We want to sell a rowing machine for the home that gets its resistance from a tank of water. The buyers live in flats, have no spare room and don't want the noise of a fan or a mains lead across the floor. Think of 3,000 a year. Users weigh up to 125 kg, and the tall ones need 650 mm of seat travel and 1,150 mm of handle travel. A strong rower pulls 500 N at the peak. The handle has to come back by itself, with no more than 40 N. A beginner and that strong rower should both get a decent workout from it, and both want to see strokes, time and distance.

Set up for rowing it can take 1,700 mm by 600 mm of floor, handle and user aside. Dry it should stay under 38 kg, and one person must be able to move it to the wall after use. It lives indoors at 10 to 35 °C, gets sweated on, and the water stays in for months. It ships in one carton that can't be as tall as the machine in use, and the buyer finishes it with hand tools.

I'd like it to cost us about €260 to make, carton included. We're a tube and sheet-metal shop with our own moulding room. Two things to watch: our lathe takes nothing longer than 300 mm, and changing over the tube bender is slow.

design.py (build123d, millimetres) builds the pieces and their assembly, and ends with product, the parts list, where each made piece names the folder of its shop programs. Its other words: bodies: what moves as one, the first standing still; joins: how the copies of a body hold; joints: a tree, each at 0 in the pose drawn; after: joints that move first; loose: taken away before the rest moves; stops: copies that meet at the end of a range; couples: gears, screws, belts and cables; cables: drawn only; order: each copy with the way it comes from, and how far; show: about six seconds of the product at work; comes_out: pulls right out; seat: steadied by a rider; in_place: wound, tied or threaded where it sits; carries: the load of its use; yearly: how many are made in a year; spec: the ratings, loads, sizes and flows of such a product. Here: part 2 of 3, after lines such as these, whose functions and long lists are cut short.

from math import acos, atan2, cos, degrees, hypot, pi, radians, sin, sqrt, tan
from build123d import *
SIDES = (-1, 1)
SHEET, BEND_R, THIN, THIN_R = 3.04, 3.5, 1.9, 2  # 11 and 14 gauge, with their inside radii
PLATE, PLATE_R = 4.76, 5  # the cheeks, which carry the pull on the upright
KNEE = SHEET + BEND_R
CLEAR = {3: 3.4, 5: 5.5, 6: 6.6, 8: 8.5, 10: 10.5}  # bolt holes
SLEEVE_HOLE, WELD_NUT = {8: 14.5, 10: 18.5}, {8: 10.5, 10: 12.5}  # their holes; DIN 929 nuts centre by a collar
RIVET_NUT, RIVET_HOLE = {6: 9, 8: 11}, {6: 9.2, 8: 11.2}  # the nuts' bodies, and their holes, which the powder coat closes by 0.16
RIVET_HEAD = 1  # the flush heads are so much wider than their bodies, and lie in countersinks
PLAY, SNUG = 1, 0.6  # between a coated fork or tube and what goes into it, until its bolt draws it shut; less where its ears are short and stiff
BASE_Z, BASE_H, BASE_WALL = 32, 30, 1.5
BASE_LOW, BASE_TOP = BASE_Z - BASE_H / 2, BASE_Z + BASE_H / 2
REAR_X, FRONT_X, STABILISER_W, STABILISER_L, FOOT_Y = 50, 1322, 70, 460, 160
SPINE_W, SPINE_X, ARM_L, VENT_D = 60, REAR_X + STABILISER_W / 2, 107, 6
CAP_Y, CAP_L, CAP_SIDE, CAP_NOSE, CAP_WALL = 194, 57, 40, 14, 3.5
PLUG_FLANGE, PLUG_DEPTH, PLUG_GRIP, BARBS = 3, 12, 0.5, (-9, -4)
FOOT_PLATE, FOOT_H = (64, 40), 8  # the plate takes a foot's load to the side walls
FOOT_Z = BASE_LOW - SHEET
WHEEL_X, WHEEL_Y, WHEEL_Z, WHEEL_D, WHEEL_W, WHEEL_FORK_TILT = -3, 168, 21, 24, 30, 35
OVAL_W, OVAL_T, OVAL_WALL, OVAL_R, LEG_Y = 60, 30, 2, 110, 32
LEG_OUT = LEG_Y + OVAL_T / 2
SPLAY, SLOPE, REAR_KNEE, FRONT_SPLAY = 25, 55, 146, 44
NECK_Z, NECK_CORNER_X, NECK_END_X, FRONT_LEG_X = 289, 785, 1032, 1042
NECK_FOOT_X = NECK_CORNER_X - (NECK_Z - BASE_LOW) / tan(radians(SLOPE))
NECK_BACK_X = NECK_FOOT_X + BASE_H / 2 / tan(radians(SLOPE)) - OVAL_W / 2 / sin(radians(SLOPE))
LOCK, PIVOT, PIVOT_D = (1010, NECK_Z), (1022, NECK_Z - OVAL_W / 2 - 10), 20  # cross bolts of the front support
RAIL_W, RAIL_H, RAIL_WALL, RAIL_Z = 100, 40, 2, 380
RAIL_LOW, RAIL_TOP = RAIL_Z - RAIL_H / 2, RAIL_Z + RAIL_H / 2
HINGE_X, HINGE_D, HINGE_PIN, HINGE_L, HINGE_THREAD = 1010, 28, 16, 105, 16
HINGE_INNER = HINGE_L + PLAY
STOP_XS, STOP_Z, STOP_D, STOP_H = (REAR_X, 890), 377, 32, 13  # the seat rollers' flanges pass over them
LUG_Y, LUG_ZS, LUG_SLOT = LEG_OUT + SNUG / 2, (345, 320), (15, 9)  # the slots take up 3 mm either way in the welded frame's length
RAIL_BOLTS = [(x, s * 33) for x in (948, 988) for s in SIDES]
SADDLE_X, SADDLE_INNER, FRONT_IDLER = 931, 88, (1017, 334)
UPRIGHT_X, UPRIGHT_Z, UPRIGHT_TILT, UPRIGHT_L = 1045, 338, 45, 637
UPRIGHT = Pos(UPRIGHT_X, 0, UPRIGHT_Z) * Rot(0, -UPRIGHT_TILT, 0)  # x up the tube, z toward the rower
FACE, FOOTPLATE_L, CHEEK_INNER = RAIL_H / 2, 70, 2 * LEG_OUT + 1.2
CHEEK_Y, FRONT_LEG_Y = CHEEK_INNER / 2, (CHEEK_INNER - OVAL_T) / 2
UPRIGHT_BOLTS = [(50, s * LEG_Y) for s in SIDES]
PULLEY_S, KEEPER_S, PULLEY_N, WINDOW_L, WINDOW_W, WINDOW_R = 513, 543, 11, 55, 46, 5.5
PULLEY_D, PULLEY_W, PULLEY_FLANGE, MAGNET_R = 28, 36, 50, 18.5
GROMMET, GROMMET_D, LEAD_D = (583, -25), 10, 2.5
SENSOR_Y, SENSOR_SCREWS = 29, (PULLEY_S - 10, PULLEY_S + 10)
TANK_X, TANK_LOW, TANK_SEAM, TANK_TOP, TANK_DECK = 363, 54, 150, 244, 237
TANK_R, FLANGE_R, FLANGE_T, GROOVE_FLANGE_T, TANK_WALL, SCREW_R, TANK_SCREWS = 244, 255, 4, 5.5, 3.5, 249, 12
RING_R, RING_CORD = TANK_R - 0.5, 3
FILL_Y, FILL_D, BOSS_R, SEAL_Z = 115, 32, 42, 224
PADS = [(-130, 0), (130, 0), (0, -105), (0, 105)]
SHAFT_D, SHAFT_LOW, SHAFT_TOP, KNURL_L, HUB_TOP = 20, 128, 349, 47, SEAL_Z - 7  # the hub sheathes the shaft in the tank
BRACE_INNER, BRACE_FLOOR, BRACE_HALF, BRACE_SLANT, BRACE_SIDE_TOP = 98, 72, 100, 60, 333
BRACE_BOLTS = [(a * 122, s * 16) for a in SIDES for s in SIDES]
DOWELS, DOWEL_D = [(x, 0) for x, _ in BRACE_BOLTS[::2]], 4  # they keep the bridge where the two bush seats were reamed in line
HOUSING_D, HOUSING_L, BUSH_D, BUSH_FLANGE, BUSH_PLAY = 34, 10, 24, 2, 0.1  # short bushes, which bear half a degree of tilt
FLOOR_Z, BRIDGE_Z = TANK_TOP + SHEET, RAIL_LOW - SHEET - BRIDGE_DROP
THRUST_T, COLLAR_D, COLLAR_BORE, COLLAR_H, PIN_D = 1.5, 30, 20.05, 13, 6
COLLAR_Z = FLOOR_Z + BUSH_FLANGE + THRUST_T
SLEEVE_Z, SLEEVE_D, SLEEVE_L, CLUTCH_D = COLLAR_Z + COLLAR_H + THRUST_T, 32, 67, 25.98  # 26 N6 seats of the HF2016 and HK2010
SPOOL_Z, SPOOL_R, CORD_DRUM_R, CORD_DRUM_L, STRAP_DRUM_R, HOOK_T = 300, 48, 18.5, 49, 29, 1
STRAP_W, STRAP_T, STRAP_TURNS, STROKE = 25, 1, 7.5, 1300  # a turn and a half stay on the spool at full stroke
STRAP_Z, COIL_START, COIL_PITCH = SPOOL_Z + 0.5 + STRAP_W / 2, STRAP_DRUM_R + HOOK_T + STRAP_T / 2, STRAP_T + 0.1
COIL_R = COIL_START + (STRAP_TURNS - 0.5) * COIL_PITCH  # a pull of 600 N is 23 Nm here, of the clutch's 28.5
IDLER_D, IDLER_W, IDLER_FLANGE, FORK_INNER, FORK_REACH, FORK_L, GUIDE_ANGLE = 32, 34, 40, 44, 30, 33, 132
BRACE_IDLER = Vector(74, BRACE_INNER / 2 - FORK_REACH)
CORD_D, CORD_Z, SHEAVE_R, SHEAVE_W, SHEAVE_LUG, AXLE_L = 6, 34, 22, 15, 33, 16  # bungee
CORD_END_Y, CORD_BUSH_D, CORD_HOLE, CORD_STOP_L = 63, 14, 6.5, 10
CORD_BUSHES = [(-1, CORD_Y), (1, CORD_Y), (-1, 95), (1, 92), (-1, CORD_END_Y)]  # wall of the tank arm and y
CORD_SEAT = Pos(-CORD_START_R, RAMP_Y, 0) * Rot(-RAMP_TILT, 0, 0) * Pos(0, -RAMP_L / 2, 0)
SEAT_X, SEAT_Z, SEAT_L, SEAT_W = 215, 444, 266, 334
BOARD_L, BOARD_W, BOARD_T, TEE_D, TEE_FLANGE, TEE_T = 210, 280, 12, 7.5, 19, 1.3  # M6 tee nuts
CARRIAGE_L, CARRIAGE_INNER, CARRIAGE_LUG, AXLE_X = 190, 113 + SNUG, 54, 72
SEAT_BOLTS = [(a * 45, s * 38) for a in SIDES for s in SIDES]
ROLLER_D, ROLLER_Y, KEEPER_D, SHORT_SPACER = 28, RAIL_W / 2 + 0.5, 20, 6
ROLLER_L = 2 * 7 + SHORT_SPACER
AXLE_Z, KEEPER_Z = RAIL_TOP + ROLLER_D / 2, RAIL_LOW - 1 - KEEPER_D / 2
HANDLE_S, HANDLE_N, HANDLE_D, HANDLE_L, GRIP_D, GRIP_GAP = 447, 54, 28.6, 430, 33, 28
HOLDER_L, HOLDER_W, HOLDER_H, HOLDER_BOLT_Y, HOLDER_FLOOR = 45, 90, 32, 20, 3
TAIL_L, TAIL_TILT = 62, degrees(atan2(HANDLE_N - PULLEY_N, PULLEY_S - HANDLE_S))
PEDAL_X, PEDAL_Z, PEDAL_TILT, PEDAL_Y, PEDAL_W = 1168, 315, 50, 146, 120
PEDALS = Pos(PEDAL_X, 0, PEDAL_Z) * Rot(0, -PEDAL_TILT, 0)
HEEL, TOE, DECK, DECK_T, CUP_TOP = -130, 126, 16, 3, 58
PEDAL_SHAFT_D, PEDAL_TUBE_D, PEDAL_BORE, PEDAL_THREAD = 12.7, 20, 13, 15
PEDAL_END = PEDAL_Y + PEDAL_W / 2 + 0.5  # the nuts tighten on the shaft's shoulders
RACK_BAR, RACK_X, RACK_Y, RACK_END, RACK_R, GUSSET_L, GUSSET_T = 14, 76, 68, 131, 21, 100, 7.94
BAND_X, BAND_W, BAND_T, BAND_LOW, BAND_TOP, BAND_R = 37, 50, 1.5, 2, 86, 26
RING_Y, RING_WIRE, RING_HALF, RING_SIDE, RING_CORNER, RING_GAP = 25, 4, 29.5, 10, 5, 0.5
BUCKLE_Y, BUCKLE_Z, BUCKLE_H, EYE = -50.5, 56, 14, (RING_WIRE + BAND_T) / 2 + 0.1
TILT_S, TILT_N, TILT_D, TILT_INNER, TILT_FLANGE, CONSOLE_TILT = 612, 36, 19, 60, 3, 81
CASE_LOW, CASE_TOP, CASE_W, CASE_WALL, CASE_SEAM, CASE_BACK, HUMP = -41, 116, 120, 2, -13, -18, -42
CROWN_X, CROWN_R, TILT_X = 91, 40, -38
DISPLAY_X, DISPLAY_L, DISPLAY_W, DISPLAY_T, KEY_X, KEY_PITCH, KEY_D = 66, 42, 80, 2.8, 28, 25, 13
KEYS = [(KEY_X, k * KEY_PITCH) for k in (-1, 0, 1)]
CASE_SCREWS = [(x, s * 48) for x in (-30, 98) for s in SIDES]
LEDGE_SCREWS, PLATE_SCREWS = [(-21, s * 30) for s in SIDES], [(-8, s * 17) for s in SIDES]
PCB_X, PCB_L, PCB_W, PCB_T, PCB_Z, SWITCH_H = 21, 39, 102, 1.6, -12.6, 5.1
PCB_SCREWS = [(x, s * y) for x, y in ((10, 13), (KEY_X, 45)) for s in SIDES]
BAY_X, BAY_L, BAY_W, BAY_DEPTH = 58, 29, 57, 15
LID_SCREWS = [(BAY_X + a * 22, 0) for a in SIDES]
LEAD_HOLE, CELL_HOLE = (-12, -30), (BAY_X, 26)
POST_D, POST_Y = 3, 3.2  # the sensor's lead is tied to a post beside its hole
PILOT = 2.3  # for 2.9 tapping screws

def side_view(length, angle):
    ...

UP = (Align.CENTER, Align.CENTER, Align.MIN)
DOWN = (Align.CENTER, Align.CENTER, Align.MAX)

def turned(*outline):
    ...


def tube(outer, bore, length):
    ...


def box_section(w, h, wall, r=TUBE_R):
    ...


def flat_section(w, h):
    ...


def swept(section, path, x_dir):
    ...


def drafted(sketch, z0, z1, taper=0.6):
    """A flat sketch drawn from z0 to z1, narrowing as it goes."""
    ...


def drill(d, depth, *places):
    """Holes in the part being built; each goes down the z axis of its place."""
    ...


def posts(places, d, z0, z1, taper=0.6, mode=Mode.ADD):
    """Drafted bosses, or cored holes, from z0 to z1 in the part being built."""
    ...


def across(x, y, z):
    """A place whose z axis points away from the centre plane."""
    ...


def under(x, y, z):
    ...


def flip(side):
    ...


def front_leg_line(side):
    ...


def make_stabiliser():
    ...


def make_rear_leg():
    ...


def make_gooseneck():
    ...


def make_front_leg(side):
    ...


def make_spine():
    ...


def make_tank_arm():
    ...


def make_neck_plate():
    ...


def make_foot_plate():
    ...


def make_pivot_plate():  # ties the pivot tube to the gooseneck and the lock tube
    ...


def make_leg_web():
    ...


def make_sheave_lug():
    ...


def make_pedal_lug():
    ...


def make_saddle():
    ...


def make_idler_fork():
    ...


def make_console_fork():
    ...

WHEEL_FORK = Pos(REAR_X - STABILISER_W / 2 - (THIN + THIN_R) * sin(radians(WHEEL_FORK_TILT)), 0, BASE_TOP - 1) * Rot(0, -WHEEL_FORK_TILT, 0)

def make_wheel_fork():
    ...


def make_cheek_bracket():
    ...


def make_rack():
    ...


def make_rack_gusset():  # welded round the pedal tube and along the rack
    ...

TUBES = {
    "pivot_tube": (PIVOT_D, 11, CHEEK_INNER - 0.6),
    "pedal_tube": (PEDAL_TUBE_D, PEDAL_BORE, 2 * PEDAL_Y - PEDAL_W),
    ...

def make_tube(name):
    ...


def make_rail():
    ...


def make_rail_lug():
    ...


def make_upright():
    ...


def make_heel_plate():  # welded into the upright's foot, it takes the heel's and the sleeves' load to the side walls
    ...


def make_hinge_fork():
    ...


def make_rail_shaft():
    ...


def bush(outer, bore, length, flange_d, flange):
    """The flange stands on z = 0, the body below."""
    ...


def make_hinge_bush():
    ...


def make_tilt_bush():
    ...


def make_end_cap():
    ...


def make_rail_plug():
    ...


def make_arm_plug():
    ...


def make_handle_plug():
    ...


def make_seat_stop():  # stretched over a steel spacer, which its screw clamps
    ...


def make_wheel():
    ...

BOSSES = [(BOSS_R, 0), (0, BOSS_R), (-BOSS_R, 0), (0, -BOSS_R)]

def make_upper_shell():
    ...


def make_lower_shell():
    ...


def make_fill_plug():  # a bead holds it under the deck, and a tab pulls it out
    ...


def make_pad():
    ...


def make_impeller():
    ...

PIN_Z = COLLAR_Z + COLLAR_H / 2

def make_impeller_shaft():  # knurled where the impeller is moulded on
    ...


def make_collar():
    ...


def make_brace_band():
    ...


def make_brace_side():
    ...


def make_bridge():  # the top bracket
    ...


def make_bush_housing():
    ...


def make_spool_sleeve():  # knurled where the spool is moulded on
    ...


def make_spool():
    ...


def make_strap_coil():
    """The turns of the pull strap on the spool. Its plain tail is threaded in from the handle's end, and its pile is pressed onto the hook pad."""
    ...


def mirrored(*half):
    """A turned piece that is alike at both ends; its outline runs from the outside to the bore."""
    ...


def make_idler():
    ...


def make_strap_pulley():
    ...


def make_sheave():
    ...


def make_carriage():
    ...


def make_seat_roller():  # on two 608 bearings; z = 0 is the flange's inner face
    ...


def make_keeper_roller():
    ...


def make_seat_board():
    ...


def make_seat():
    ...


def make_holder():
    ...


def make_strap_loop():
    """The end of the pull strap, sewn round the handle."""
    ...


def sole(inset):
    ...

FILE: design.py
def make_pedal():
    below, rim, rack = DECK - DECK_T, DECK + 2.5, -PEDAL_TUBE_D / 2
    with BuildPart() as p:
        for floor, end in ((DECK, CUP_TOP), (below, -17)):  # heel cup and skirt
            add(drafted(sole(0), below, end))
            add(drafted(sole(2.8), end, floor), mode=Mode.SUBTRACT)
        with Locations(*[(0, s * 20) for s in SIDES]):  # ribs
            add(drafted(flat_section(2 * TOE - 3, 2.4), below, -17))
        with BuildSketch(Plane.XZ):
            with BuildLine():
                bow = ThreePointArc((HEEL - 1, 8), (0, -16), (TOE + 1, 8))
                Polyline(bow @ 1, (TOE + 1, rim), (-10, rim), (HEEL - 1, CUP_TOP - 1), bow @ 0)
            make_face()
        extrude(amount=PEDAL_W, both=True, mode=Mode.INTERSECT)
        with GridLocations(2 * RACK_X, 0, 2, 1):  # these bear on the rack
            add(drafted(flat_section(2.4, PEDAL_W - 4), below, rack))
        with BuildSketch(Plane.XZ), Locations((BAND_X, BAND_LOW + BAND_T / 2)):
            Trapezoid(BAND_W + 5, 25, 88, align=(Align.CENTER, Align.MAX))
        extrude(amount=30, both=True, mode=Mode.SUBTRACT)
        drill(PEDAL_BORE, PEDAL_W, across(0, PEDAL_W / 2, 0))
        with BuildSketch(Plane.XY.offset(DECK)):  # tread
            for inset in (8, 13, 18):
                add(sole(inset))
                add(sole(inset + 2), mode=Mode.SUBTRACT)
            with Locations((TOE - 13, 0), (HEEL + 13, 0)), GridLocations(0, 4, 1, 4):
                Rectangle(22, 2)
            with Locations(*[(-4, s * 46.5) for s in SIDES]), GridLocations(4, 0, 5, 1):
                Rectangle(2, 23)
            with Locations((72, 0)), GridLocations(0, 59, 1, 2):  # borders of the plain field
                Rectangle(17, 1.5)
        extrude(amount=1)
        with Locations(*[(BAND_X, s * 51.5, below) for s in SIDES]):
            Box(BAND_W + 3, 6, DECK_T + 1, align=UP, mode=Mode.SUBTRACT)
        with Locations((-18, 0, DECK)), GridLocations(7, 7, 23, 9):
            Box(4.5, 4.5, 1, align=UP)
        with Locations((92, 0, DECK)), GridLocations(7, 7, 3, 9):
            Box(4.5, 4.5, 1, align=UP)
    return p.part


RING_Z = BAND_TOP + 3 * EYE


def instep(lift, low):
    """A line from the buckle over the foot, so far outside the strap's lower layer."""
    y, z = BUCKLE_Y + EYE - lift, BAND_TOP + lift
    return FilletPolyline((y, low), (y, z), (RING_Y, z), radius=BAND_R + lift)


def make_foot_strap():
    """Loop-faced webbing. It is sewn to the buckle, runs under the deck and over the foot, and doubles back through the buckle to the pull ring."""
    start = (BUCKLE_Y - EYE, BUCKLE_Z - BUCKLE_H)
    with BuildLine() as path:
        FilletPolyline(start, (start[0], BAND_LOW), (54, BAND_LOW), (36, BAND_TOP), (BUCKLE_Y + EYE, BAND_TOP), (BUCKLE_Y + EYE, BUCKLE_Z), radius=[5, 5, 20, BAND_R])
        CenterArc((BUCKLE_Y, BUCKLE_Z), EYE, 0, -180)
        instep(2 * EYE, BUCKLE_Z)
        for end, way, turn in ((start, (0, 1), -190), ((RING_Y, RING_Z - EYE), (1, 0), 190)):
            fold = JernArc(end, way, EYE, turn)
            PolarLine(fold @ 1, 22, direction=fold % 1)
    return swept(flat_section(BAND_W, BAND_T), path.wire(), (0, 0, 1))


def make_hook_tape():  # sewn under the strap's free end; drawn with the pile that it grips
    return swept(flat_section(BAND_W, 2 * EYE - BAND_T), instep(EYE, BUCKLE_Z + RING_WIRE - 1).wire(), (0, 0, 1))


def round_section(d):
    with BuildSketch() as s:
        Circle(d / 2)
    return s.sketch


def make_buckle():
    return swept(round_section(RING_WIRE), RectangleRounded(2 * RING_HALF, BUCKLE_H, RING_CORNER).wire(), (0, 0, 1))


def make_pull_ring():
    with BuildLine() as path:
        for s in SIDES:
            FilletPolyline((s * RING_GAP / 2, 0), (s * RING_HALF, 0), (s * RING_HALF, RING_SIDE), radius=RING_CORNER)
        ThreePointArc((-RING_HALF, RING_SIDE), (0, RING_SIDE + RING_HALF), (RING_HALF, RING_SIDE))
    return swept(round_section(RING_WIRE), path.wire(), (0, 0, 1))


def make_pedal_shaft():  # M10 ends
    end, r = PEDAL_END + PEDAL_THREAD, PEDAL_SHAFT_D / 2
    return mirrored((r, 0), (r, PEDAL_END), (5, PEDAL_END), (5, end - 1), (4, end), (0, end))


# ---------- Console ----------
def case_plan(inset):
    with BuildSketch() as s, Locations(((CASE_LOW + CASE_TOP) / 2, 0)):
        RectangleRounded(CASE_TOP - CASE_LOW - 2 * inset, CASE_W - 2 * inset, 6 - inset)
    return s.sketch


def front_body(inset):
    with BuildPart() as p:
        add(drafted(case_plan(inset), CASE_SEAM, 1, 2))
        with BuildSketch(Plane.XZ), Locations((CROWN_X, -CROWN_R)):
            Circle(CROWN_R - inset)
            Rectangle(200, 2 * (CROWN_R - inset), align=(Align.MAX, Align.CENTER))
        extrude(amount=CASE_W, both=True, mode=Mode.INTERSECT)
    return p.part


def make_console_front():
    with BuildPart() as p:
        add(front_body(0))
        add(front_body(CASE_WALL), mode=Mode.SUBTRACT)
        for places, end in ((CASE_SCREWS, CASE_SEAM), (PCB_SCREWS, PCB_Z + PCB_T)):
            posts(places, 6.2, -CASE_WALL + 0.3, end)
            posts(places, PILOT + 0.1, end, -2.6, mode=Mode.SUBTRACT)
        with BuildSketch(), Locations((46, 0)):
            RectangleRounded(88, CASE_W - 12, 2)
        extrude(amount=-0.4, mode=Mode.SUBTRACT)
        with BuildSketch():
            with Locations((DISPLAY_X, 0)):
                RectangleRounded(DISPLAY_L, DISPLAY_W, 1)
            with Locations(*KEYS):
                Circle(KEY_D / 2 + 0.3)
            with Locations(*LEDGE_SCREWS):
                Circle(CLEAR[3] / 2)
        extrude(amount=-CASE_WALL, mode=Mode.SUBTRACT)
    return p.part


def back_body(inset):
    with BuildPart() as p:
        add(drafted(case_plan(inset), CASE_SEAM, CASE_BACK + inset, 2))
        with BuildSketch(mode=Mode.PRIVATE) as hump, Locations((36, 0)):
            RectangleRounded(114 - 2 * inset, 76 - 2 * inset, 6 - inset)
        add(drafted(hump.sketch, CASE_SEAM, HUMP + inset, 2))
        with BuildSketch(Plane.XY.offset(HUMP)), Locations((BAY_X, 0)):
            RectangleRounded(BAY_L + 2 * inset, BAY_W + 2 * inset, 2 + inset)
        extrude(amount=BAY_DEPTH + inset, taper=1, mode=Mode.SUBTRACT)
    return p.part


def make_console_back():
    with BuildPart() as p:
        add(back_body(0))
        add(back_body(CASE_WALL), mode=Mode.SUBTRACT)
        posts(CASE_SCREWS, 6.4, CASE_BACK + 1, CASE_SEAM)
        posts(CASE_SCREWS, CLEAR[3], CASE_BACK, CASE_SEAM, 0.1, Mode.SUBTRACT)
        posts(PLATE_SCREWS, 11, HUMP + 1, HUMP + 11)
        drill(6, 9, *[under(x, y, HUMP) for x, y in PLATE_SCREWS])
        posts(LID_SCREWS, 8.2, HUMP + 1, HUMP + 9.5)
        posts(LID_SCREWS, 4, HUMP, HUMP + 7.5, mode=Mode.SUBTRACT)  # for M3 heat-set inserts, whose knurl is not drawn
        drill(4, CASE_WALL, (*CELL_HOLE, HUMP + BAY_DEPTH + CASE_WALL))
        drill(LEAD_D + 0.5, CASE_WALL, (*LEAD_HOLE, HUMP + CASE_WALL))
        posts([(LEAD_HOLE[0], LEAD_HOLE[1] + POST_Y)], POST_D, HUMP + CASE_WALL, HUMP + 8)
    return p.part


def make_battery_lid():
    with BuildPart() as p:
        with BuildSketch(), Locations((BAY_X, 0)):
            RectangleRounded(BAY_L + 27, BAY_W + 6, 4)
        extrude(amount=-CASE_WALL)
        with BuildSketch(), Locations((BAY_X, 0)):
            add(box_section(BAY_L - 0.6, BAY_W - 0.6, 1.2, 2))
        extrude(amount=2)
        drill(CLEAR[3], CASE_WALL, *LID_SCREWS)
    return p.part


def ledge_body(inset):
    with BuildPart() as p:
        with BuildSketch(Plane.XZ):
            with BuildLine():
                chin = ThreePointArc((-40 + 1.6 * inset, 0), (-30 + inset / 2, 9 - inset), (-17, 13 - inset))
                shelf = [(-11.3, 11.4), (-11.1, 0)] if inset else [(6, 15), (6, 12.6), (-9, 11.3), (-9.2, 0)]
                Polyline(chin @ 1, *shelf, chin @ 0)
            make_face()
        extrude(amount=CASE_W, both=True)
        with BuildSketch():
            Rectangle(100, CASE_W - 2 - 2 * inset)
        extrude(amount=20, taper=1.5, mode=Mode.INTERSECT)
    return p.part


def make_ledge():
    """The shelf for a phone or tablet."""
    with BuildPart() as p:
        add(ledge_body(0))
        with Locations((-32, 0, 7.3), (-29, 0, 9.4), (-26, 0, 10.9), (-23, 0, 12)):
            Box(1.5, 86, 2)
        add(ledge_body(CASE_WALL), mode=Mode.SUBTRACT)
        posts(LEDGE_SCREWS, 6.2, 11, 0)
        drill(PILOT, 9, *[under(x, y, 0) for x, y in LEDGE_SCREWS])
        with BuildSketch(), Locations((6, 0)):
            RectangleRounded(12, 78, 4)
        extrude(amount=20, mode=Mode.SUBTRACT)
    return p.part


def make_keypad():
    board = PCB_Z + PCB_T
    with BuildPart() as p:
        with BuildSketch(Plane.XY.offset(-CASE_WALL)), Locations((KEY_X, 0)):
            RectangleRounded(22, 2 * KEY_PITCH + 24, 3)
        extrude(amount=board + CASE_WALL)
        with BuildSketch(Plane.XY.offset(board)), Locations((KEY_X, 0)):
            RectangleRounded(19, 2 * KEY_PITCH + 21, 1.5)
        extrude(amount=-board - CASE_WALL - 1, mode=Mode.SUBTRACT)
        posts(KEYS, KEY_D, -CASE_WALL, 1.5, 3)
        posts(KEYS, 4, -CASE_WALL - 1, board + SWITCH_H + 0.25, 3)
    return p.part


def make_board():
    with BuildPart() as p:
        with BuildSketch(), Locations((PCB_X, 0)):
            Rectangle(PCB_L, PCB_W)
        extrude(amount=PCB_T)
        drill(3.2, PCB_T, *[(x, y, PCB_T) for x, y in PCB_SCREWS])
    return p.part


def make_console_plate():
    with BuildPart() as p:
        with BuildSketch(), Locations((TILT_X + 18, 0)):
            RectangleRounded(46, 50, 3)
        extrude(amount=-SHEET)
        drill(CLEAR[5], SHEET, *PLATE_SCREWS)
    return p.part


# ---------- Bought parts ----------
def screw(d, length):
    head, high, key = {2.9: (5.5, 2.4, 0), 3: (5.6, 2.4, 0), 5.5: (10.4, 4.5, 0), 5: (9.5, 2.75, 3), 6: (10.5, 3.3, 4), 8: (14, 4.4, 5), 10: (17.5, 5.5, 6)}[d]
    with BuildPart() as p:
        add(turned((0, -length), (d / 2, -length), (d / 2, 0), (head / 2, 0), (head / 2, 0.2 * high), (0.42 * head, 0.6 * high), (0.25 * head, high), (0, high)))
        with BuildSketch(Plane.XY.offset(high)):
            if key:
                RegularPolygon(key / 2, 6, major_radius=False)
            else:
                Rectangle(0.45 * head, 0.12 * head)
                Rectangle(0.12 * head, 0.45 * head)
        extrude(amount=-high / 2, mode=Mode.SUBTRACT)
    return p.part


def nut(d, flats, high, collar=0, dome=False):
    with BuildPart() as p:
        with BuildSketch():
            RegularPolygon(flats / 2, 6, major_radius=False)
        extrude(amount=high)
        if collar:
            Cylinder(0.47 * flats, high + collar, align=UP)
        if dome:
            with Locations((0, 0, high + collar)):
                Sphere(0.47 * flats, arc_size1=0, align=UP)
        drill(d, high + collar, under(0, 0, 0))
    return p.part

def weld_nut(d, flats, high):
    return nut(d, flats, high) + Pos(0, 0, -1) * tube(WELD_NUT[d] - 0.1, d, 1)


def square_nut(d, flats, high):
    with BuildPart() as p:
        Box(flats, flats, high, align=UP)
        drill(d, high, (0, 0, high))
    return p.part


def rivet_nut(d, length):
    r = RIVET_NUT[d] / 2
    return turned((d / 2, 0), (r + RIVET_HEAD / 2, 0), (r, RIVET_HEAD / 2), (r, length), (d / 2, length))


def insert(d, length):
    r = d / 2
    return turned((r, 0), (r + 0.5, 0), (r + 0.5, -length), (r, -length))


def make_levelling_foot():
    return turned((0, 0), (18, 0), (18, FOOT_H - 3), (14, FOOT_H), (4, FOOT_H), (4, FOOT_H + 25), (0, FOOT_H + 25))


def grommet(hole, bore, wall, lip):
    r = hole / 2
    return turned((bore / 2, 2), (r + lip - 1, 2), (r + lip, 0), (r, 0), (r, -wall), (r + 1, -wall), (r, -wall - 2), (bore / 2, -wall - 2))


def make_cable_tie():  # drawn tight round the lead and its post; its lock is left off
    with BuildPart() as p:
        with BuildSketch():
            for band, mode in ((2, Mode.ADD), (0, Mode.SUBTRACT)):
                SlotArc(Edge.make_line((0, (POST_D - LEAD_D) / 2), (0, POST_Y)), POST_D + band, mode=mode)
        extrude(amount=2.5)
    return p.part


def cap_screw(d, length):
    with BuildPart() as p:
        add(turned((0, -length), (d / 2, -length), (d / 2, 0), (0.81 * d, 0), (0.81 * d, d), (0, d)))
        with BuildSketch(Plane.XY.offset(d)):
            RegularPolygon(0.375 * d, 6, major_radius=False)
        extrude(amount=-d / 2, mode=Mode.SUBTRACT)
    return p.part


def make_sensor():  # the magnet passes two reeds in turn, and their order tells the pull from the return
    with BuildPart() as p:
        Box(30, 8, 17, align=UP)
        with Locations(*[across(a * 6, -4, 12) for a in SIDES]):
            Cylinder(4, 2, align=UP)
        drill(PILOT, 9, *[(x - PULLEY_S, 0, 9) for x in SENSOR_SCREWS])
    return p.part


def make_cell_holder():  # for two AAA cells, 10.5 x 44.5
    with BuildPart() as p:
        Box(25, 52, 12.5, align=DOWN)
        with Locations((0, 0, -1.2)), GridLocations(11.6, 0, 2, 1):
            Box(10.6, 44.3, 12, align=DOWN, mode=Mode.SUBTRACT)
    return p.part


# ---------- Places ----------
TANK = Pos(TANK_X, 0, 0)
SEAT = Pos(SEAT_X, 0, SEAT_Z)
HANDLE = UPRIGHT * Pos(HANDLE_S, 0, HANDLE_N)
PULLEY = UPRIGHT * Pos(PULLEY_S, 0, PULLEY_N) * Rot(-90, 0, 0)
TILT = Pos((UPRIGHT * Pos(TILT_S, 0, TILT_N)).position)
CONSOLE = TILT * Rot(0, -CONSOLE_TILT, 0) * Pos(-TILT_X, 0, TILT_D / 2 + SHEET - HUMP)
BEND_RUN = OVAL_R * tan(radians(SLOPE / 2))
# The guide fork lies in the valley between the goosenecks.
VALLEY = sqrt((OVAL_T / 2 + KNEE) ** 2 - (LEG_Y - FORK_INNER / 2 + BEND_R) ** 2) - KNEE
GUIDE_FORK = Pos(NECK_CORNER_X + BEND_RUN, 0, NECK_Z - OVAL_R) * Rot(0, 90 - GUIDE_ANGLE, 0) * Pos(0, 0, OVAL_R + (OVAL_W - OVAL_T) / 2 + VALLEY)
BRACE_FORK = Pos(TANK_X + BRACE_IDLER.X, BRACE_INNER / 2, STRAP_Z) * Rot(90, 0, 0)
# Strap idlers, with z toward the bolt's head: in the saddle, on the goosenecks, in the brace
IDLERS = [place * Rot(90, 0, 0) for place in (Pos(FRONT_IDLER[0], 0, FRONT_IDLER[1]), GUIDE_FORK * Pos(0, 0, FORK_REACH))]
IDLERS.append(BRACE_FORK * Pos(0, 0, FORK_REACH) * Rot(-90, 0, 0))
IDLER_GAPS = (SADDLE_INNER / 2, FORK_INNER / 2, FORK_INNER / 2)
# Bungee sheaves, from the spool to the knot; z = 0 is the face of the lug
SHEAVE_X = REAR_X + OVAL_W / 2 + SHEAVE_LUG
SHEAVES = [across(SHEAVE_X, SPINE_W / 2 + SHEET, 253), across(SHEAVE_X, SPINE_W / 2 + SHEET, CORD_Z + SHEAVE_R) * Rot(0, 0, -90),
           Pos(520, SPINE_W / 2 + SHEAVE_LUG, CORD_Z - AXLE_L / 2) * Rot(0, 0, 90), Pos(SPINE_X + SHEAVE_LUG, 85, CORD_Z - AXLE_L / 2)]
AXLES = [SEAT_X + a * AXLE_X for a in SIDES]
ROLLERS = [across(x, s * ROLLER_Y, AXLE_Z) for x in AXLES for s in SIDES]
KEEPERS = [across(SEAT_X, s * CARRIAGE_INNER / 2, KEEPER_Z) for s in SIDES]
WHEELS = [across(WHEEL_X, s * WHEEL_Y, WHEEL_Z) for s in SIDES]
FEET = [(x, s * FOOT_Y) for x in (REAR_X, FRONT_X) for s in SIDES]
STOPS = [across(x, s * RAIL_W / 2, STOP_Z) for x in STOP_XS for s in SIDES]
LUG_BOLTS = [across(REAR_X, s * LEG_OUT, z) for s in SIDES for z in LUG_ZS]
RIVET_NUTS = [*[place * Rot(180, 0, 0) for place in LUG_BOLTS], *[Pos(TANK_X + x, y, RAIL_LOW) for x, y in BRACE_BOLTS], *[place * Rot(180, 0, 0) for place in STOPS]]
PULLEY_BOLTS = [UPRIGHT * across(x, s * RAIL_W / 2, PULLEY_N) for s in SIDES for x in (PULLEY_S, KEEPER_S)]
CORD_GUIDES = [Pos(TANK_X + wall * SPINE_W / 2, y, CORD_Z) * Rot(0, wall * 90, 0) for wall, y in CORD_BUSHES]
FLANGE_SCREWS = [Pos(TANK_X, 0, TANK_SEAM) * place * Rot(0, 0, 30) for place in PolarLocations(SCREW_R, TANK_SCREWS).locations]
BEARINGS = [under(TANK_X, 0, FLOOR_Z), Pos(TANK_X, 0, BRIDGE_Z)]
HOLDER_BOLTS = [UPRIGHT * Pos(HANDLE_S, s * HOLDER_BOLT_Y, FACE + HOLDER_FLOOR) for s in SIDES]
FOOTBEDS = [PEDALS * Pos(0, s * PEDAL_Y, 0) for s in SIDES]
BANDS = [place * Pos(BAND_X, 0, 0) * flip(s) * Rot(90, 90, 0) for place, s in zip(FOOTBEDS, SIDES)]  # x outward, y up from the deck
PEDAL_LUG_TILT = degrees(atan2(PEDAL_Z - NECK_Z + OVAL_R, PEDAL_X - FRONT_X - front_leg_line(1)[1].X + BEND_RUN))


def up(z):
    return Pos(0, 0, z)


def centred(name):
    """A length of tube that lies across the machine, with its middle at the place."""
    return Rot(90, 0, 0) * up(-TUBES[name][2] / 2) * make_tube(name)


def many(piece, places):
    return [place * piece for place in places]


if __name__ == "__main__":
    lock_nut = {3: nut(3, 5.5, 2.4, 1.6), 6: nut(6, 10, 5.2, 1.8), 8: nut(8, 13, 6.8, 2.4), 10: nut(10, 16, 8.4, 3)}
    washer6, washer8, tapping, back = tube(12, 6.4, 1.6), tube(16, 8.4, 1.6), screw(2.9, 9.5), Rot(180, 0, 0)
    seats_608 = [place * up(z) for place in ROLLERS for z in (-ROLLER_L, -7)] + [PULLEY * up(z) for z in (-PULLEY_W / 2, PULLEY_W / 2 - 7)]
    seats_6000 = [place * up(z) for place in IDLERS for z in (-IDLER_W / 2, IDLER_W / 2 - 8)]
    assembly = Compound(children=[
        *many(make_stabiliser(), [Pos(x, 0, BASE_Z) for x in (REAR_X, FRONT_X)]),  # Stabiliser
        *many(make_foot_plate(), [Pos(x, y, FOOT_Z) for x, y in FEET]),  # Foot plate
        *many(make_rear_leg(), [Pos(REAR_X, s * LEG_Y, BASE_TOP) * flip(s) for s in SIDES]),  # Rear leg
        Pos(REAR_X - SHEET / 2, 0, 315) * Rot(0, 90, 0) * make_leg_web(),  # Leg web
        Pos(SPINE_X, 0, BASE_Z) * make_spine(),  # Spine
        *many(make_tank_arm(), [Pos(TANK_X, s * SPINE_W / 2, BASE_Z) * flip(s) for s in SIDES]),  # Tank arm
        Pos(NECK_BACK_X, 0, BASE_Z) * Rot(0, -SLOPE, 0) * make_neck_plate(),  # Neck plate
        *many(make_gooseneck(), [Pos(NECK_FOOT_X, s * LEG_Y, BASE_LOW) for s in SIDES]),  # Gooseneck
        Pos(SADDLE_X, 0, RAIL_LOW) * make_saddle(),  # Saddle
        *many(centred("pivot_tube"), [Pos(x, 0, z) for x, z in (PIVOT, LOCK)]),  # Pivot tube
        *many(make_pivot_plate(), [Pos(PIVOT[0], s * (LEG_Y - OVAL_T / 2 - SHEET / 2) + SHEET / 2, PIVOT[1]) * Rot(90, 0, 0) for s in SIDES]),  # Pivot plate
        *many(make_idler_fork(), [GUIDE_FORK, BRACE_FORK]),  # Idler fork
        *many(make_wheel_fork(), [Pos(0, s * WHEEL_Y, 0) * WHEEL_FORK for s in SIDES]),  # Wheel fork
        *many(make_sheave_lug(), SHEAVES),  # Sheave lug
        *many(weld_nut(8, 14, 6.5), [under(x, y, RAIL_LOW - SHEET) for x, y in RAIL_BOLTS]),  # Weld nut M8
        Pos(FRONT_X, -FRONT_LEG_Y, BASE_TOP) * make_front_leg(-1),  # Right front leg
        Pos(FRONT_X, FRONT_LEG_Y, BASE_TOP) * make_front_leg(1),  # Left front leg
        UPRIGHT * up(-FACE) * make_cheek_bracket(),  # Cheek bracket
        *many(weld_nut(10, 17, 8), [UPRIGHT * under(x, y, -FACE - PLATE) for x, y in UPRIGHT_BOLTS]),  # Weld nut M10
        *many(make_pedal_lug(), [Pos(PEDAL_X, 0, PEDAL_Z) * Rot(0, -PEDAL_LUG_TILT, 0) * across(0, s * (CHEEK_Y + SHEET), 0) for s in SIDES]),  # Pedal lug
        PEDALS * centred("pedal_tube"),  # Pedal tube
        *many(make_rack(), [PEDALS * up(-(PEDAL_TUBE_D + RACK_BAR) / 2) * flip(s) for s in SIDES]),  # Rack
        *many(make_rack_gusset(), [PEDALS * Pos(0, s * RACK_Y + GUSSET_T / 2, 0) * Rot(90, 0, 0) for s in SIDES]),  # Rack gusset
        *many(screw(10, 120), [across(x, -CHEEK_Y - PLATE, z) for x, z in (PIVOT, LOCK)]),  # Cross bolt
        *many(lock_nut[10], [across(x, CHEEK_Y + PLATE, z) for x, z in (PIVOT, LOCK)]),  # Cross nut
        *many(make_end_cap(), [Pos(x, s * CAP_Y, BASE_Z) * flip(s) for x in (REAR_X, FRONT_X) for s in SIDES]),  # End cap
        *many(make_arm_plug(), [across(TANK_X, s * (SPINE_W / 2 + ARM_L), BASE_Z) for s in SIDES]),  # Arm plug
        *many(make_levelling_foot(), [Pos(x, y, 0) for x, y in FEET]),  # Levelling foot
        *many(nut(8, 13, 4), [under(x, y, FOOT_Z - 1) for x, y in FEET]),  # Foot nut
        *many(bush(RIVET_NUT[8], 8, 18, 15, 1), [under(x, y, FOOT_Z) for x, y in FEET]),  # Foot rivet nut
        *many(rivet_nut(8, 15), RIVET_NUTS),  # Rivet nut M8
        *many(rivet_nut(6, 13), [UPRIGHT * under(HANDLE_S, s * HOLDER_BOLT_Y, FACE) for s in SIDES]),  # Rivet nut M6
        *many(make_wheel(), WHEELS),  # Wheel
        *many(centred("wheel_sleeve"), [Pos(place.position) for place in WHEELS]),  # Wheel sleeve
        *many(screw(6, 45), [place * up(WHEEL_W / 2 + 1 + THIN) for place in WHEELS]),  # Wheel bolt
        *many(lock_nut[6], [place * back * up(WHEEL_W / 2 + 1 + THIN) for place in WHEELS]),  # Wheel nut
        *many(make_sheave(), [place * up(AXLE_L / 2) for place in SHEAVES]),  # Sheave
        *many(make_tube("axle_sleeve"), SHEAVES + [place * back for place in KEEPERS]),  # Axle sleeve
        *many(washer8, [place * up(AXLE_L) for place in SHEAVES]),  # Sheave washer
        *many(screw(8, 35), [place * up(AXLE_L + 1.6) for place in SHEAVES]),  # Sheave bolt
        *many(lock_nut[8], [place * up(-SHEET) * back * Rot(0, 0, 30) for place in SHEAVES]),  # Sheave nut
        *many(grommet(CORD_BUSH_D, 11, BASE_WALL, 1.5), CORD_GUIDES),  # Cord bush
        *many(tube(8.5, CORD_D, CORD_STOP_L), [TANK * up(SPOOL_Z) * CORD_SEAT, TANK * Pos(SPINE_W / 2, CORD_END_Y, CORD_Z) * Rot(0, 90, 0)]),  # Cord stop
        *many(make_idler(), IDLERS),  # Idler
        *many(tube(15.1, 10, 8), seats_6000),  # Inner ring 6000
        *many(tube(26, 15.7, 8), seats_6000),  # Outer ring 6000
        *many(make_tube("idler_core"), [place * up(8 - IDLER_W / 2) for place in IDLERS]),  # Idler core
        *many(make_tube("saddle_spacer"), [IDLERS[0] * turn * up(IDLER_W / 2) for turn in (Rot(), back)]),  # Saddle spacer
        *many(make_tube("fork_spacer"), [place * turn * up(IDLER_W / 2) for place in IDLERS[1:] for turn in (Rot(), back)]),  # Fork spacer
        IDLERS[0] * up(IDLER_GAPS[0] + SHEET) * screw(10, 110),  # Saddle bolt
        IDLERS[1] * up(IDLER_GAPS[1] + SHEET) * screw(10, 65),  # Guide bolt
        IDLERS[2] * up(IDLER_GAPS[2] + SHEET) * screw(10, 65),  # Fork bolt
        *many(lock_nut[10], [place * back * up(gap + SHEET) for place, gap in zip(IDLERS[:2], IDLER_GAPS)]),  # Idler nut
        IDLERS[2] * back * up(IDLER_GAPS[2] + SHEET) * square_nut(10, 17, 8),  # Fork nut
        up(RAIL_Z) * make_rail(),  # Rail
        *many(make_rail_lug(), [Pos(REAR_X, 0, RAIL_LOW) * flip(-s) * across(0, -LUG_Y, 0) for s in SIDES]),  # Rail lug
        *many(make_tube("rail_sleeve"), [Pos(x, y, RAIL_LOW) for x, y in RAIL_BOLTS]),  # Rail sleeve
        Pos(HINGE_X, 0, RAIL_Z) * centred("hinge_tube"),  # Hinge tube
        *many(make_hinge_bush(), [across(HINGE_X, s * RAIL_W / 2, RAIL_Z) for s in SIDES]),  # Hinge bush
        across(HINGE_X, -HINGE_L / 2, RAIL_Z) * back * make_rail_shaft(),  # Rail shaft
        *many(washer8, [across(HINGE_X, s * (HINGE_INNER / 2 + SHEET), RAIL_Z) for s in SIDES]),  # Hinge washer
        *many(screw(8, 16), [across(HINGE_X, s * (HINGE_INNER / 2 + SHEET + 1.6), RAIL_Z) for s in SIDES]),  # Hinge screw
        *many(washer8, [place * up(SNUG / 2 + SHEET) for place in LUG_BOLTS]),  # Lug washer
        *many(screw(8, 16), [place * up(SNUG / 2 + SHEET + 1.6) for place in LUG_BOLTS]),  # Lug screw
        *many(screw(8, 55), [Pos(x, y, RAIL_TOP) for x, y in RAIL_BOLTS]),  # Rail bolt
        *many(make_rail_plug(), [Pos(PLUG_FLANGE, 0, RAIL_Z) * Rot(0, -90, 90), UPRIGHT * Pos(UPRIGHT_L, 0, 0) * Rot(0, 90, 90)]),  # Rail plug
        *many(make_seat_stop(), STOPS),  # Seat stop
        *many(washer8, [place * up(SHORT_SPACER) for place in STOPS]),  # Stop washer
        *many(screw(8, 20), [place * up(SHORT_SPACER + 1.6) for place in STOPS]),  # Stop screw
        UPRIGHT * make_upright(),  # Upright
        UPRIGHT * up(RAIL_WALL - FACE) * make_heel_plate(),  # Heel plate
        *many(make_tube("upright_sleeve"), [UPRIGHT * Pos(x, y, -FACE) for x, y in UPRIGHT_BOLTS]),  # Upright sleeve
        UPRIGHT * up(FACE) * make_hinge_fork(),  # Hinge fork
        UPRIGHT * Pos(TILT_S, 0, FACE) * make_console_fork(),  # Console fork
        *many(screw(10, 60), [UPRIGHT * Pos(x, y, FACE + SHEET) for x, y in UPRIGHT_BOLTS]),  # Upright bolt
        PULLEY * make_strap_pulley(),  # Strap pulley
        PULLEY * Pos(MAGNET_R, 0, PULLEY_W / 2) * Cylinder(3, 3, align=UP),  # Magnet
        PULLEY * up(7 - PULLEY_W / 2) * make_tube("pulley_core"),  # Pulley core
        *many(make_tube("pulley_spacer"), [PULLEY * turn * up(PULLEY_W / 2) for turn in (Rot(), back)]),  # Pulley spacer
        *many(washer8, PULLEY_BOLTS),  # Pulley washer
        *many(screw(8, 115), [place * up(1.6) for place in PULLEY_BOLTS[:2]]),  # Pulley bolt
        *many(lock_nut[8], [place * up(1.6) for place in PULLEY_BOLTS[2:]]),  # Pulley nut
        UPRIGHT * Pos(PULLEY_S, SENSOR_Y, RAIL_WALL - FACE) * make_sensor(),  # Reed sensor
        *many(tapping, [UPRIGHT * under(x, SENSOR_Y, -FACE) for x in SENSOR_SCREWS]),  # Sensor screw
        UPRIGHT * Pos(*GROMMET, FACE) * grommet(GROMMET_D, LEAD_D, RAIL_WALL, 2.5),  # Grommet
        *many(make_pad(), [TANK * Pos(x, y, BASE_TOP) for x, y in PADS]),  # Pad
        TANK * up(TANK_SEAM) * make_lower_shell(),  # Lower shell
        TANK * up(TANK_SEAM) * make_upper_shell(),  # Upper shell
        TANK * up(TANK_SEAM - 0.77 * RING_CORD / 2) * Torus(RING_R, RING_CORD / 2),  # Ring seal
        *many(tube(7, 3.2, 0.5), [place * up(z) for z in (FLANGE_T, -GROOVE_FLANGE_T - 0.5) for place in FLANGE_SCREWS]),  # Tank washer
        *many(screw(3, 16), [place * up(FLANGE_T + 0.5) for place in FLANGE_SCREWS]),  # Tank screw
        *many(lock_nut[3], [place * back * up(GROOVE_FLANGE_T + 0.5) for place in FLANGE_SCREWS]),  # Tank nut

        TANK * Pos(0, FILL_Y, TANK_DECK) * make_fill_plug(),  # Fill plug
        TANK * up(SEAL_Z) * tube(35.3, SHAFT_D, 7),  # Shaft seal
        TANK * up(TANK_SEAM) * make_impeller(),  # Impeller
        TANK * up(SHAFT_LOW) * Rot(0, 0, 90) * make_impeller_shaft(),  # Impeller shaft
        TANK * up(COLLAR_Z) * make_collar(),  # Collar
        TANK * up(PIN_Z) * Rot(0, 90, 0) * up(-COLLAR_D / 2) * tube(PIN_D, 3.6, COLLAR_D),  # Spring pin
        TANK * up(TANK_TOP) * make_brace_band(),  # Brace band
        *many(make_brace_side(), [TANK * up(TANK_TOP) * flip(-s) * across(0, -BRACE_INNER / 2, 0) for s in SIDES]),  # Brace side
        TANK * up(BRIDGE_Z) * make_bridge(),  # Bridge
        *many(tube(DOWEL_D, 2.4, 6), [TANK * Pos(x, y, RAIL_LOW - SHEET - 3) for x, y in DOWELS]),  # Bridge pin
        *many(make_bush_housing(), BEARINGS),  # Bush housing
        *many(bush(BUSH_D + 0.04, SHAFT_D + BUSH_PLAY, HOUSING_L, 28, BUSH_FLANGE), [place * back for place in BEARINGS]),  # Bronze bush
        *many(tube(COLLAR_D, SHAFT_D + 0.3, THRUST_T), [TANK * up(z) for z in (COLLAR_Z - THRUST_T, SLEEVE_Z - THRUST_T, SLEEVE_Z + SLEEVE_L)]),  # Thrust washer
        *many(screw(5.5, 19), [TANK * Pos(x, y, FLOOR_Z) for x, y in BOSSES]),  # Boss screw
        *many(screw(8, 20), [TANK * under(x, y, RAIL_LOW - 2 * SHEET) for x, y in BRACE_BOLTS]),  # Brace screw
        TANK * up(SLEEVE_Z) * make_spool_sleeve(),  # Spool sleeve
        TANK * up(SPOOL_Z) * make_spool(),  # Spool
        TANK * up(STRAP_Z - STRAP_W / 2) * tube(2 * (STRAP_DRUM_R + HOOK_T), 2 * STRAP_DRUM_R, STRAP_W),  # Hook pad
        TANK * up(STRAP_Z) * make_strap_coil(),  # Strap coil
        TANK * up(SLEEVE_Z + SLEEVE_L / 2 - 8) * tube(CLUTCH_D + 0.05, SHAFT_D + 0.03, 16),  # Clutch
        *many(tube(CLUTCH_D + 0.05, SHAFT_D + 0.03, 10), [TANK * up(SLEEVE_Z + z) for z in (0, SLEEVE_L - 10)]),  # Needle bearing
        SEAT * make_carriage(),  # Carriage
        SEAT * make_seat_board(),  # Seat board
        SEAT * make_seat(),  # Seat
        *many(bush(TEE_D + 0.08, 6, 9, TEE_FLANGE, TEE_T), [SEAT * Pos(x, y, BOARD_T - TEE_T) for x, y in SEAT_BOLTS]),  # Tee nut
        *many(screw(6, 12), [SEAT * under(x, y, -SHEET) for x, y in SEAT_BOLTS]),  # Seat screw
        *many(make_seat_roller(), ROLLERS),  # Seat roller
        *many(tube(12.5, 8, 7), seats_608),  # Inner ring 608
        *many(tube(22, 13.1, 7), seats_608),  # Outer ring 608
        *many(make_tube("short_spacer"), ROLLERS + [place * up(7 - ROLLER_L) for place in ROLLERS] + STOPS),  # Short spacer
        *many(centred("long_spacer"), [Pos(x, 0, AXLE_Z) for x in AXLES]),  # Long spacer
        *many(cap_screw(8, 130), [across(x, -CARRIAGE_INNER / 2 - SHEET, AXLE_Z) for x in AXLES]),  # Axle bolt
        *many(lock_nut[8], [across(x, CARRIAGE_INNER / 2 + SHEET, AXLE_Z) for x in AXLES]),  # Axle nut
        *many(make_keeper_roller(), [place * up(-AXLE_L / 2) for place in KEEPERS]),  # Keeper roller
        *many(screw(8, 30), [place * back * up(AXLE_L) for place in KEEPERS]),  # Keeper bolt
        *many(lock_nut[8], [place * up(SHEET) for place in KEEPERS]),  # Keeper nut
        UPRIGHT * Pos(HANDLE_S, 0, FACE) * make_holder(),  # Handle holder
        *many(washer6, HOLDER_BOLTS),  # Holder washer
        *many(screw(6, 16), [place * up(1.6) for place in HOLDER_BOLTS]),  # Holder screw
        HANDLE * centred("handle_tube"),  # Handle tube
        *many(make_tube("grip"), [HANDLE * across(0, s * GRIP_GAP / 2, 0) for s in SIDES]),  # Grip
        *many(make_handle_plug(), [HANDLE * across(0, s * HANDLE_L / 2, 0) for s in SIDES]),  # Handle plug
        HANDLE * Rot(0, TAIL_TILT, 0) * Rot(90, 0, 0) * make_strap_loop(),  # Strap loop
        PEDALS * Rot(90, 0, 0) * make_pedal_shaft(),  # Pedal shaft
        *many(make_pedal(), FOOTBEDS),  # Pedal
        *many(make_foot_strap(), BANDS),  # Foot strap
        *many(make_hook_tape(), BANDS),  # Hook tape
        *many(make_buckle(), [place * Pos(BUCKLE_Y, BUCKLE_Z - BUCKLE_H / 2) * Rot(0, 90, 0) for place in BANDS]),  # Buckle
        *many(make_pull_ring(), [place * Pos(BAND_X, s * RING_Y, RING_Z) * flip(s) for place, s in zip(FOOTBEDS, SIDES)]),  # Pull ring
        *many(tube(20, 10.5, 2), [PEDALS * across(0, s * PEDAL_END, 0) for s in SIDES]),  # Pedal washer
        *many(tube(18.1, 10.2, 2.2), [PEDALS * across(0, s * (PEDAL_END + 2), 0) for s in SIDES]),  # Lock washer
        *many(nut(10, 16, 8, 4.4, True), [PEDALS * across(0, s * (PEDAL_END + 4.2), 0) for s in SIDES]),  # Cap nut
        TILT * centred("tilt_tube"),  # Tilt tube
        *many(make_tilt_bush(), [TILT * across(0, s * (TILT_INNER / 2 - TILT_FLANGE), 0) for s in SIDES]),  # Tilt bush
        TILT * across(0, -TILT_INNER / 2 - THIN, 0) * screw(8, 75),  # Tilt bolt
        TILT * across(0, TILT_INNER / 2 + THIN, 0) * lock_nut[8],  # Tilt nut
        CONSOLE * up(HUMP) * make_console_plate(),  # Console plate
        *many(screw(5, 10), [CONSOLE * under(x, y, HUMP - SHEET) for x, y in PLATE_SCREWS]),  # Plate screw
        *many(insert(5, 6), [CONSOLE * under(x, y, HUMP) for x, y in PLATE_SCREWS]),  # Brass insert
        CONSOLE * make_console_front(),  # Console front
        CONSOLE * make_console_back(),  # Console back
        *many(screw(2.9, 13), [CONSOLE * under(x, y, CASE_BACK) for x, y in CASE_SCREWS]),  # Case screw
        CONSOLE * Pos(*LEAD_HOLE, HUMP + CASE_WALL) * make_cable_tie(),  # Cable tie
        CONSOLE * make_ledge(),  # Ledge
        *many(tapping, [CONSOLE * under(x, y, -CASE_WALL) for x, y in LEDGE_SCREWS]),  # Ledge screw
        CONSOLE * make_keypad(),  # Keypad
        CONSOLE * Pos(DISPLAY_X, 0, -CASE_WALL) * Box(DISPLAY_L + 6, DISPLAY_W + 8, DISPLAY_T, align=DOWN),  # Display
        CONSOLE * up(PCB_Z) * make_board(),  # Board
        *many(tapping, [CONSOLE * under(x, y, PCB_Z) for x, y in PCB_SCREWS]),  # Board screw
        CONSOLE * Pos(BAY_X, 0, HUMP + BAY_DEPTH) * make_cell_holder(),  # Cell holder
        *many(turned((0, 0), (5.15, 0), (5.15, 43.1), (1.85, 43.1), (1.85, 44.3), (0, 44.3)), [CONSOLE * Pos(BAY_X, 0, HUMP + BAY_DEPTH - 6.35) * flip(s) * across(5.8, -22.15, 0) * back for s in SIDES]),  # Cell
        CONSOLE * up(HUMP) * make_battery_lid(),  # Battery lid
        *many(insert(3, 6), [CONSOLE * under(x, y, HUMP) for x, y in LID_SCREWS]),  # Lid insert
        *many(screw(3, 8), [CONSOLE * under(x, y, HUMP - CASE_WALL) for x, y in LID_SCREWS]),  # Lid screw
    ])


# ---------- The product ----------
def copies(name, first, last=None):
    return [f"{name}-{k}" for k in (range(first, last + 1) if last else range(1, first + 1))]


def point(place, x=0, y=0, z=0):
    return tuple((place * Pos(x, y, z)).position)


def axis(place, way=1):
    return tuple(place.z_axis.direction * way)


def joined(kind, firsts, seconds):
    """Each of the first copies with its second, or with the only one."""
    return [[a, b, kind] for a, b in zip(firsts, [seconds] * len(firsts) if isinstance(seconds, str) else seconds)]


def put(names, way, travel=60):
    return {"put": [names] if isinstance(names, str) else names, "from": way, "travel": travel}


def each(name, places, way=1, travel=60, first=1):
    """One step a copy, along the z axis of its place."""
    return [put(f"{name}-{k}", axis(place, way), travel) for k, place in enumerate(places, first)]


def pair(name, travel=60, first=1):
    """The right and the left copy, each from its side."""
    return [put(f"{name}-{first + k}", (0, s, 0), travel) for k, s in enumerate(SIDES)]


def group(name, base, *steps):
    return {"group": name, "steps": [{"put": [base]}, *steps]}


def bearing(size, k):
    return [f"Inner ring {size}-{k}", f"Outer ring {size}-{k}"]


def hinge(name, on, place, **more):
    return {"name": name, "type": "hinge", "on": on, "moves": name, "at": point(place), "axis": axis(place), **more}


def unscrews(name, on, place, end):
    return {**hinge(name, on, place), "type": "screw", "pitch": 1.5, "range": [0, end], "comes_out": True}


def threads(d, pitch, z0, z1, male=False):
    return [{"male": male, "d": d, "pitch": pitch, "from": [0, 0, z0], "to": [0, 0, z1]}]


FORE, AFT, LEFT, RIGHT, ABOVE, BELOW = (1, 0, 0), (-1, 0, 0), (0, 1, 0), (0, -1, 0), (0, 0, 1), (0, 0, -1)
ALONG, OFF, SOLE = tuple(side_view(1, UPRIGHT_TILT)), axis(UPRIGHT), axis(PEDALS)
FRONT, BEHIND = axis(CONSOLE), axis(CONSOLE, -1)
SEAT_RANGE = [x + a * (STOP_D + CARRIAGE_LUG) / 2 - SEAT_X for x, a in zip(STOP_XS, (1, -1))]
TILT_RANGE, UPRIGHT_FOLD, SUPPORT_FOLD, NUT_OFF, BOLT_OUT = [-68, 77.5], -131, 115.9, 10 * 360, 12 * 360
UNBOLTED = {"lock nut": NUT_OFF, "lock bolt": 140, "upright bolt 1": BOLT_OUT, "upright bolt 2": BOLT_OUT}
SPOOL_RATIO = -degrees(2 / (COIL_R + sqrt(COIL_R ** 2 - STROKE * COIL_PITCH / pi)))  # degrees a millimetre of strap

PAINT, BLACK = "#b4b8bd paint", "#3a3d42 plastic"
MADE = {
    ("mild steel S235", PAINT): [
        "Stabiliser", "Foot plate", "Rear leg", "Leg web", "Spine", "Tank arm", "Neck plate", "Gooseneck", "Saddle", "Pivot tube", "Pivot plate", "Idler fork", "Wheel fork",
        "Sheave lug", "Right front leg", "Left front leg", "Cheek bracket", "Pedal lug", "Pedal tube", "Rack", "Rack gusset", "Rail", "Rail lug", "Rail sleeve", "Hinge tube",
        "Upright", "Heel plate", "Upright sleeve", "Hinge fork", "Console fork", "Brace band", "Brace side", "Bridge", "Bush housing", "Carriage", "Handle tube", "Tilt tube", "Console plate"],
    ("mild steel S235", "zinc steel"): [
        "Axle sleeve", "Wheel sleeve", "Idler core", "Saddle spacer", "Fork spacer", "Pulley core", "Pulley spacer", "Short spacer", "Long spacer", "Spool sleeve", "Pull ring"],
    ("free-cutting steel 11SMnPb30", "zinc steel"): ["Rail shaft", "Collar"],
    ("steel C45", "zinc steel"): ["Pedal shaft"],
    ("bearing steel 100Cr6", "nickel"): ["Impeller shaft"],  # 60 HRC under the rollers of clutch and needle bearings
    ("PC", "clear"): ["Upper shell", "Lower shell"],
    ("PP", "#2f6fb0 plastic"): ["Impeller"],
    ("PP", BLACK): ["Pedal", "Handle holder"],
    ("PA6", BLACK): ["Sheave", "Hinge bush", "Tilt bush", "Spool"],
    ("acetal (POM)", BLACK): ["Idler", "Strap pulley"],
    ("acetal (POM)", "white plastic"): ["Seat roller", "Keeper roller"],
    ("PVC", BLACK): ["Wheel"],
    ("TPE", BLACK): ["End cap", "Rail plug", "Arm plug", "Handle plug"],
    ("ABS", BLACK): ["Console front", "Console back", "Battery lid", "Ledge"],
    ("rubber EPDM", "black rubber"): ["Seat stop", "Fill plug"],
    ("silicone", "light grey plastic"): ["Keypad"],
    ("foam", "#4a4d52 plastic"): ["Seat", "Grip", "Pad"],  # the seat is self-skinning polyurethane, grips and pads are closed-cell rubber
    ("fabric", "#26282b plastic"): ["Foot strap", "Strap loop"],
    ("plywood", "beech"): ["Seat board"],
    ("FR4", "green plastic"): ["Board"],
}
STANDARD = {  # the screws in weld, rivet and tee nuts and in the rail shaft have a locking patch
    "ISO7380 M10x120": ["Cross bolt"], "ISO7380 M10x110": ["Saddle bolt"], "ISO7380 M10x65": ["Guide bolt", "Fork bolt"], "ISO7380 M10x60": ["Upright bolt"],
    "ISO4762 M8x130": ["Axle bolt"], "ISO7380 M8x75": ["Tilt bolt"], "ISO7380 M8x55": ["Rail bolt"], "ISO7380 M8x35": ["Sheave bolt"],
    "ISO7380 M8x30": ["Keeper bolt"], "ISO7380 M8x20": ["Brace screw", "Stop screw"], "ISO7380 M8x16": ["Hinge screw", "Lug screw"],
    "ISO7380 M6x45": ["Wheel bolt"], "ISO7380 M6x16": ["Holder screw"], "ISO7380 M6x12": ["Seat screw"],
    "ISO7380 M5x10": ["Plate screw"], "ISO7045 M3x16": ["Tank screw"], "ISO7045 M3x8": ["Lid screw"], "TAPPING 5.5x19": ["Boss screw"], "TAPPING 2.9x13": ["Case screw"],
    "TAPPING 2.9x9.5": ["Sensor screw", "Ledge screw", "Board screw"],
    "ISO7040 M10": ["Cross nut", "Idler nut"], "ISO7040 M8": ["Sheave nut", "Pulley nut", "Axle nut", "Keeper nut", "Tilt nut"], "ISO7040 M6": ["Wheel nut"],
    "ISO10511 M3": ["Tank nut"], "ISO4035 M8": ["Foot nut"], "DIN1587 M10": ["Cap nut"], "INSERT M5x6": ["Brass insert"], "INSERT M3x6": ["Lid insert"],
    "ISO7089 M10": ["Pedal washer"], "ISO7089 M8": ["Sheave washer", "Lug washer", "Hinge washer", "Stop washer", "Pulley washer"],
    "ISO7089 M6": ["Holder washer"], "ISO7089 M3": ["Tank washer"],
    "BEARING 608": ["Inner ring 608", "Outer ring 608"], "BEARING 6000": ["Inner ring 6000", "Outer ring 6000"],
    "MAGNET 6x3": ["Magnet"], "CELL AAA": ["Cell"],
}
STEEL = {"material": "steel", "finish": "zinc steel"}
UNITS = {
    "Pulley bolt": {"bought": "button head bolt M8 x 115, class 10.9", **STEEL, "threads": threads(8, 1.25, -87, -115, True)},
    "Lock washer": {"bought": "spring lock washer DIN 127 M10", "material": "spring steel", "finish": "zinc steel"},  # drawn flat and closed
    "Ring seal": {"bought": "O-ring 484 x 3, silicone 40 Shore A", "material": "silicone", "finish": "black rubber"},
    "Cord bush": {"bought": "rubber grommet for a 14 hole", "material": "rubber", "finish": "black rubber"},
    "Cord stop": {"bought": "crimp ferrule for 6 mm shock cord", **STEEL},
    "Cable tie": {"bought": "cable tie 2.5, drawn tight round the lead and its post", "material": "PA6", "finish": BLACK},
    "Weld nut M8": {"bought": "weld nut DIN 929 M8", "material": "mild steel S235", "finish": PAINT, "threads": threads(8, 1.25, 0, 6.5)},
    "Weld nut M10": {"bought": "weld nut DIN 929 M10", "material": "mild steel S235", "finish": PAINT, "threads": threads(10, 1.5, 0, 8)},
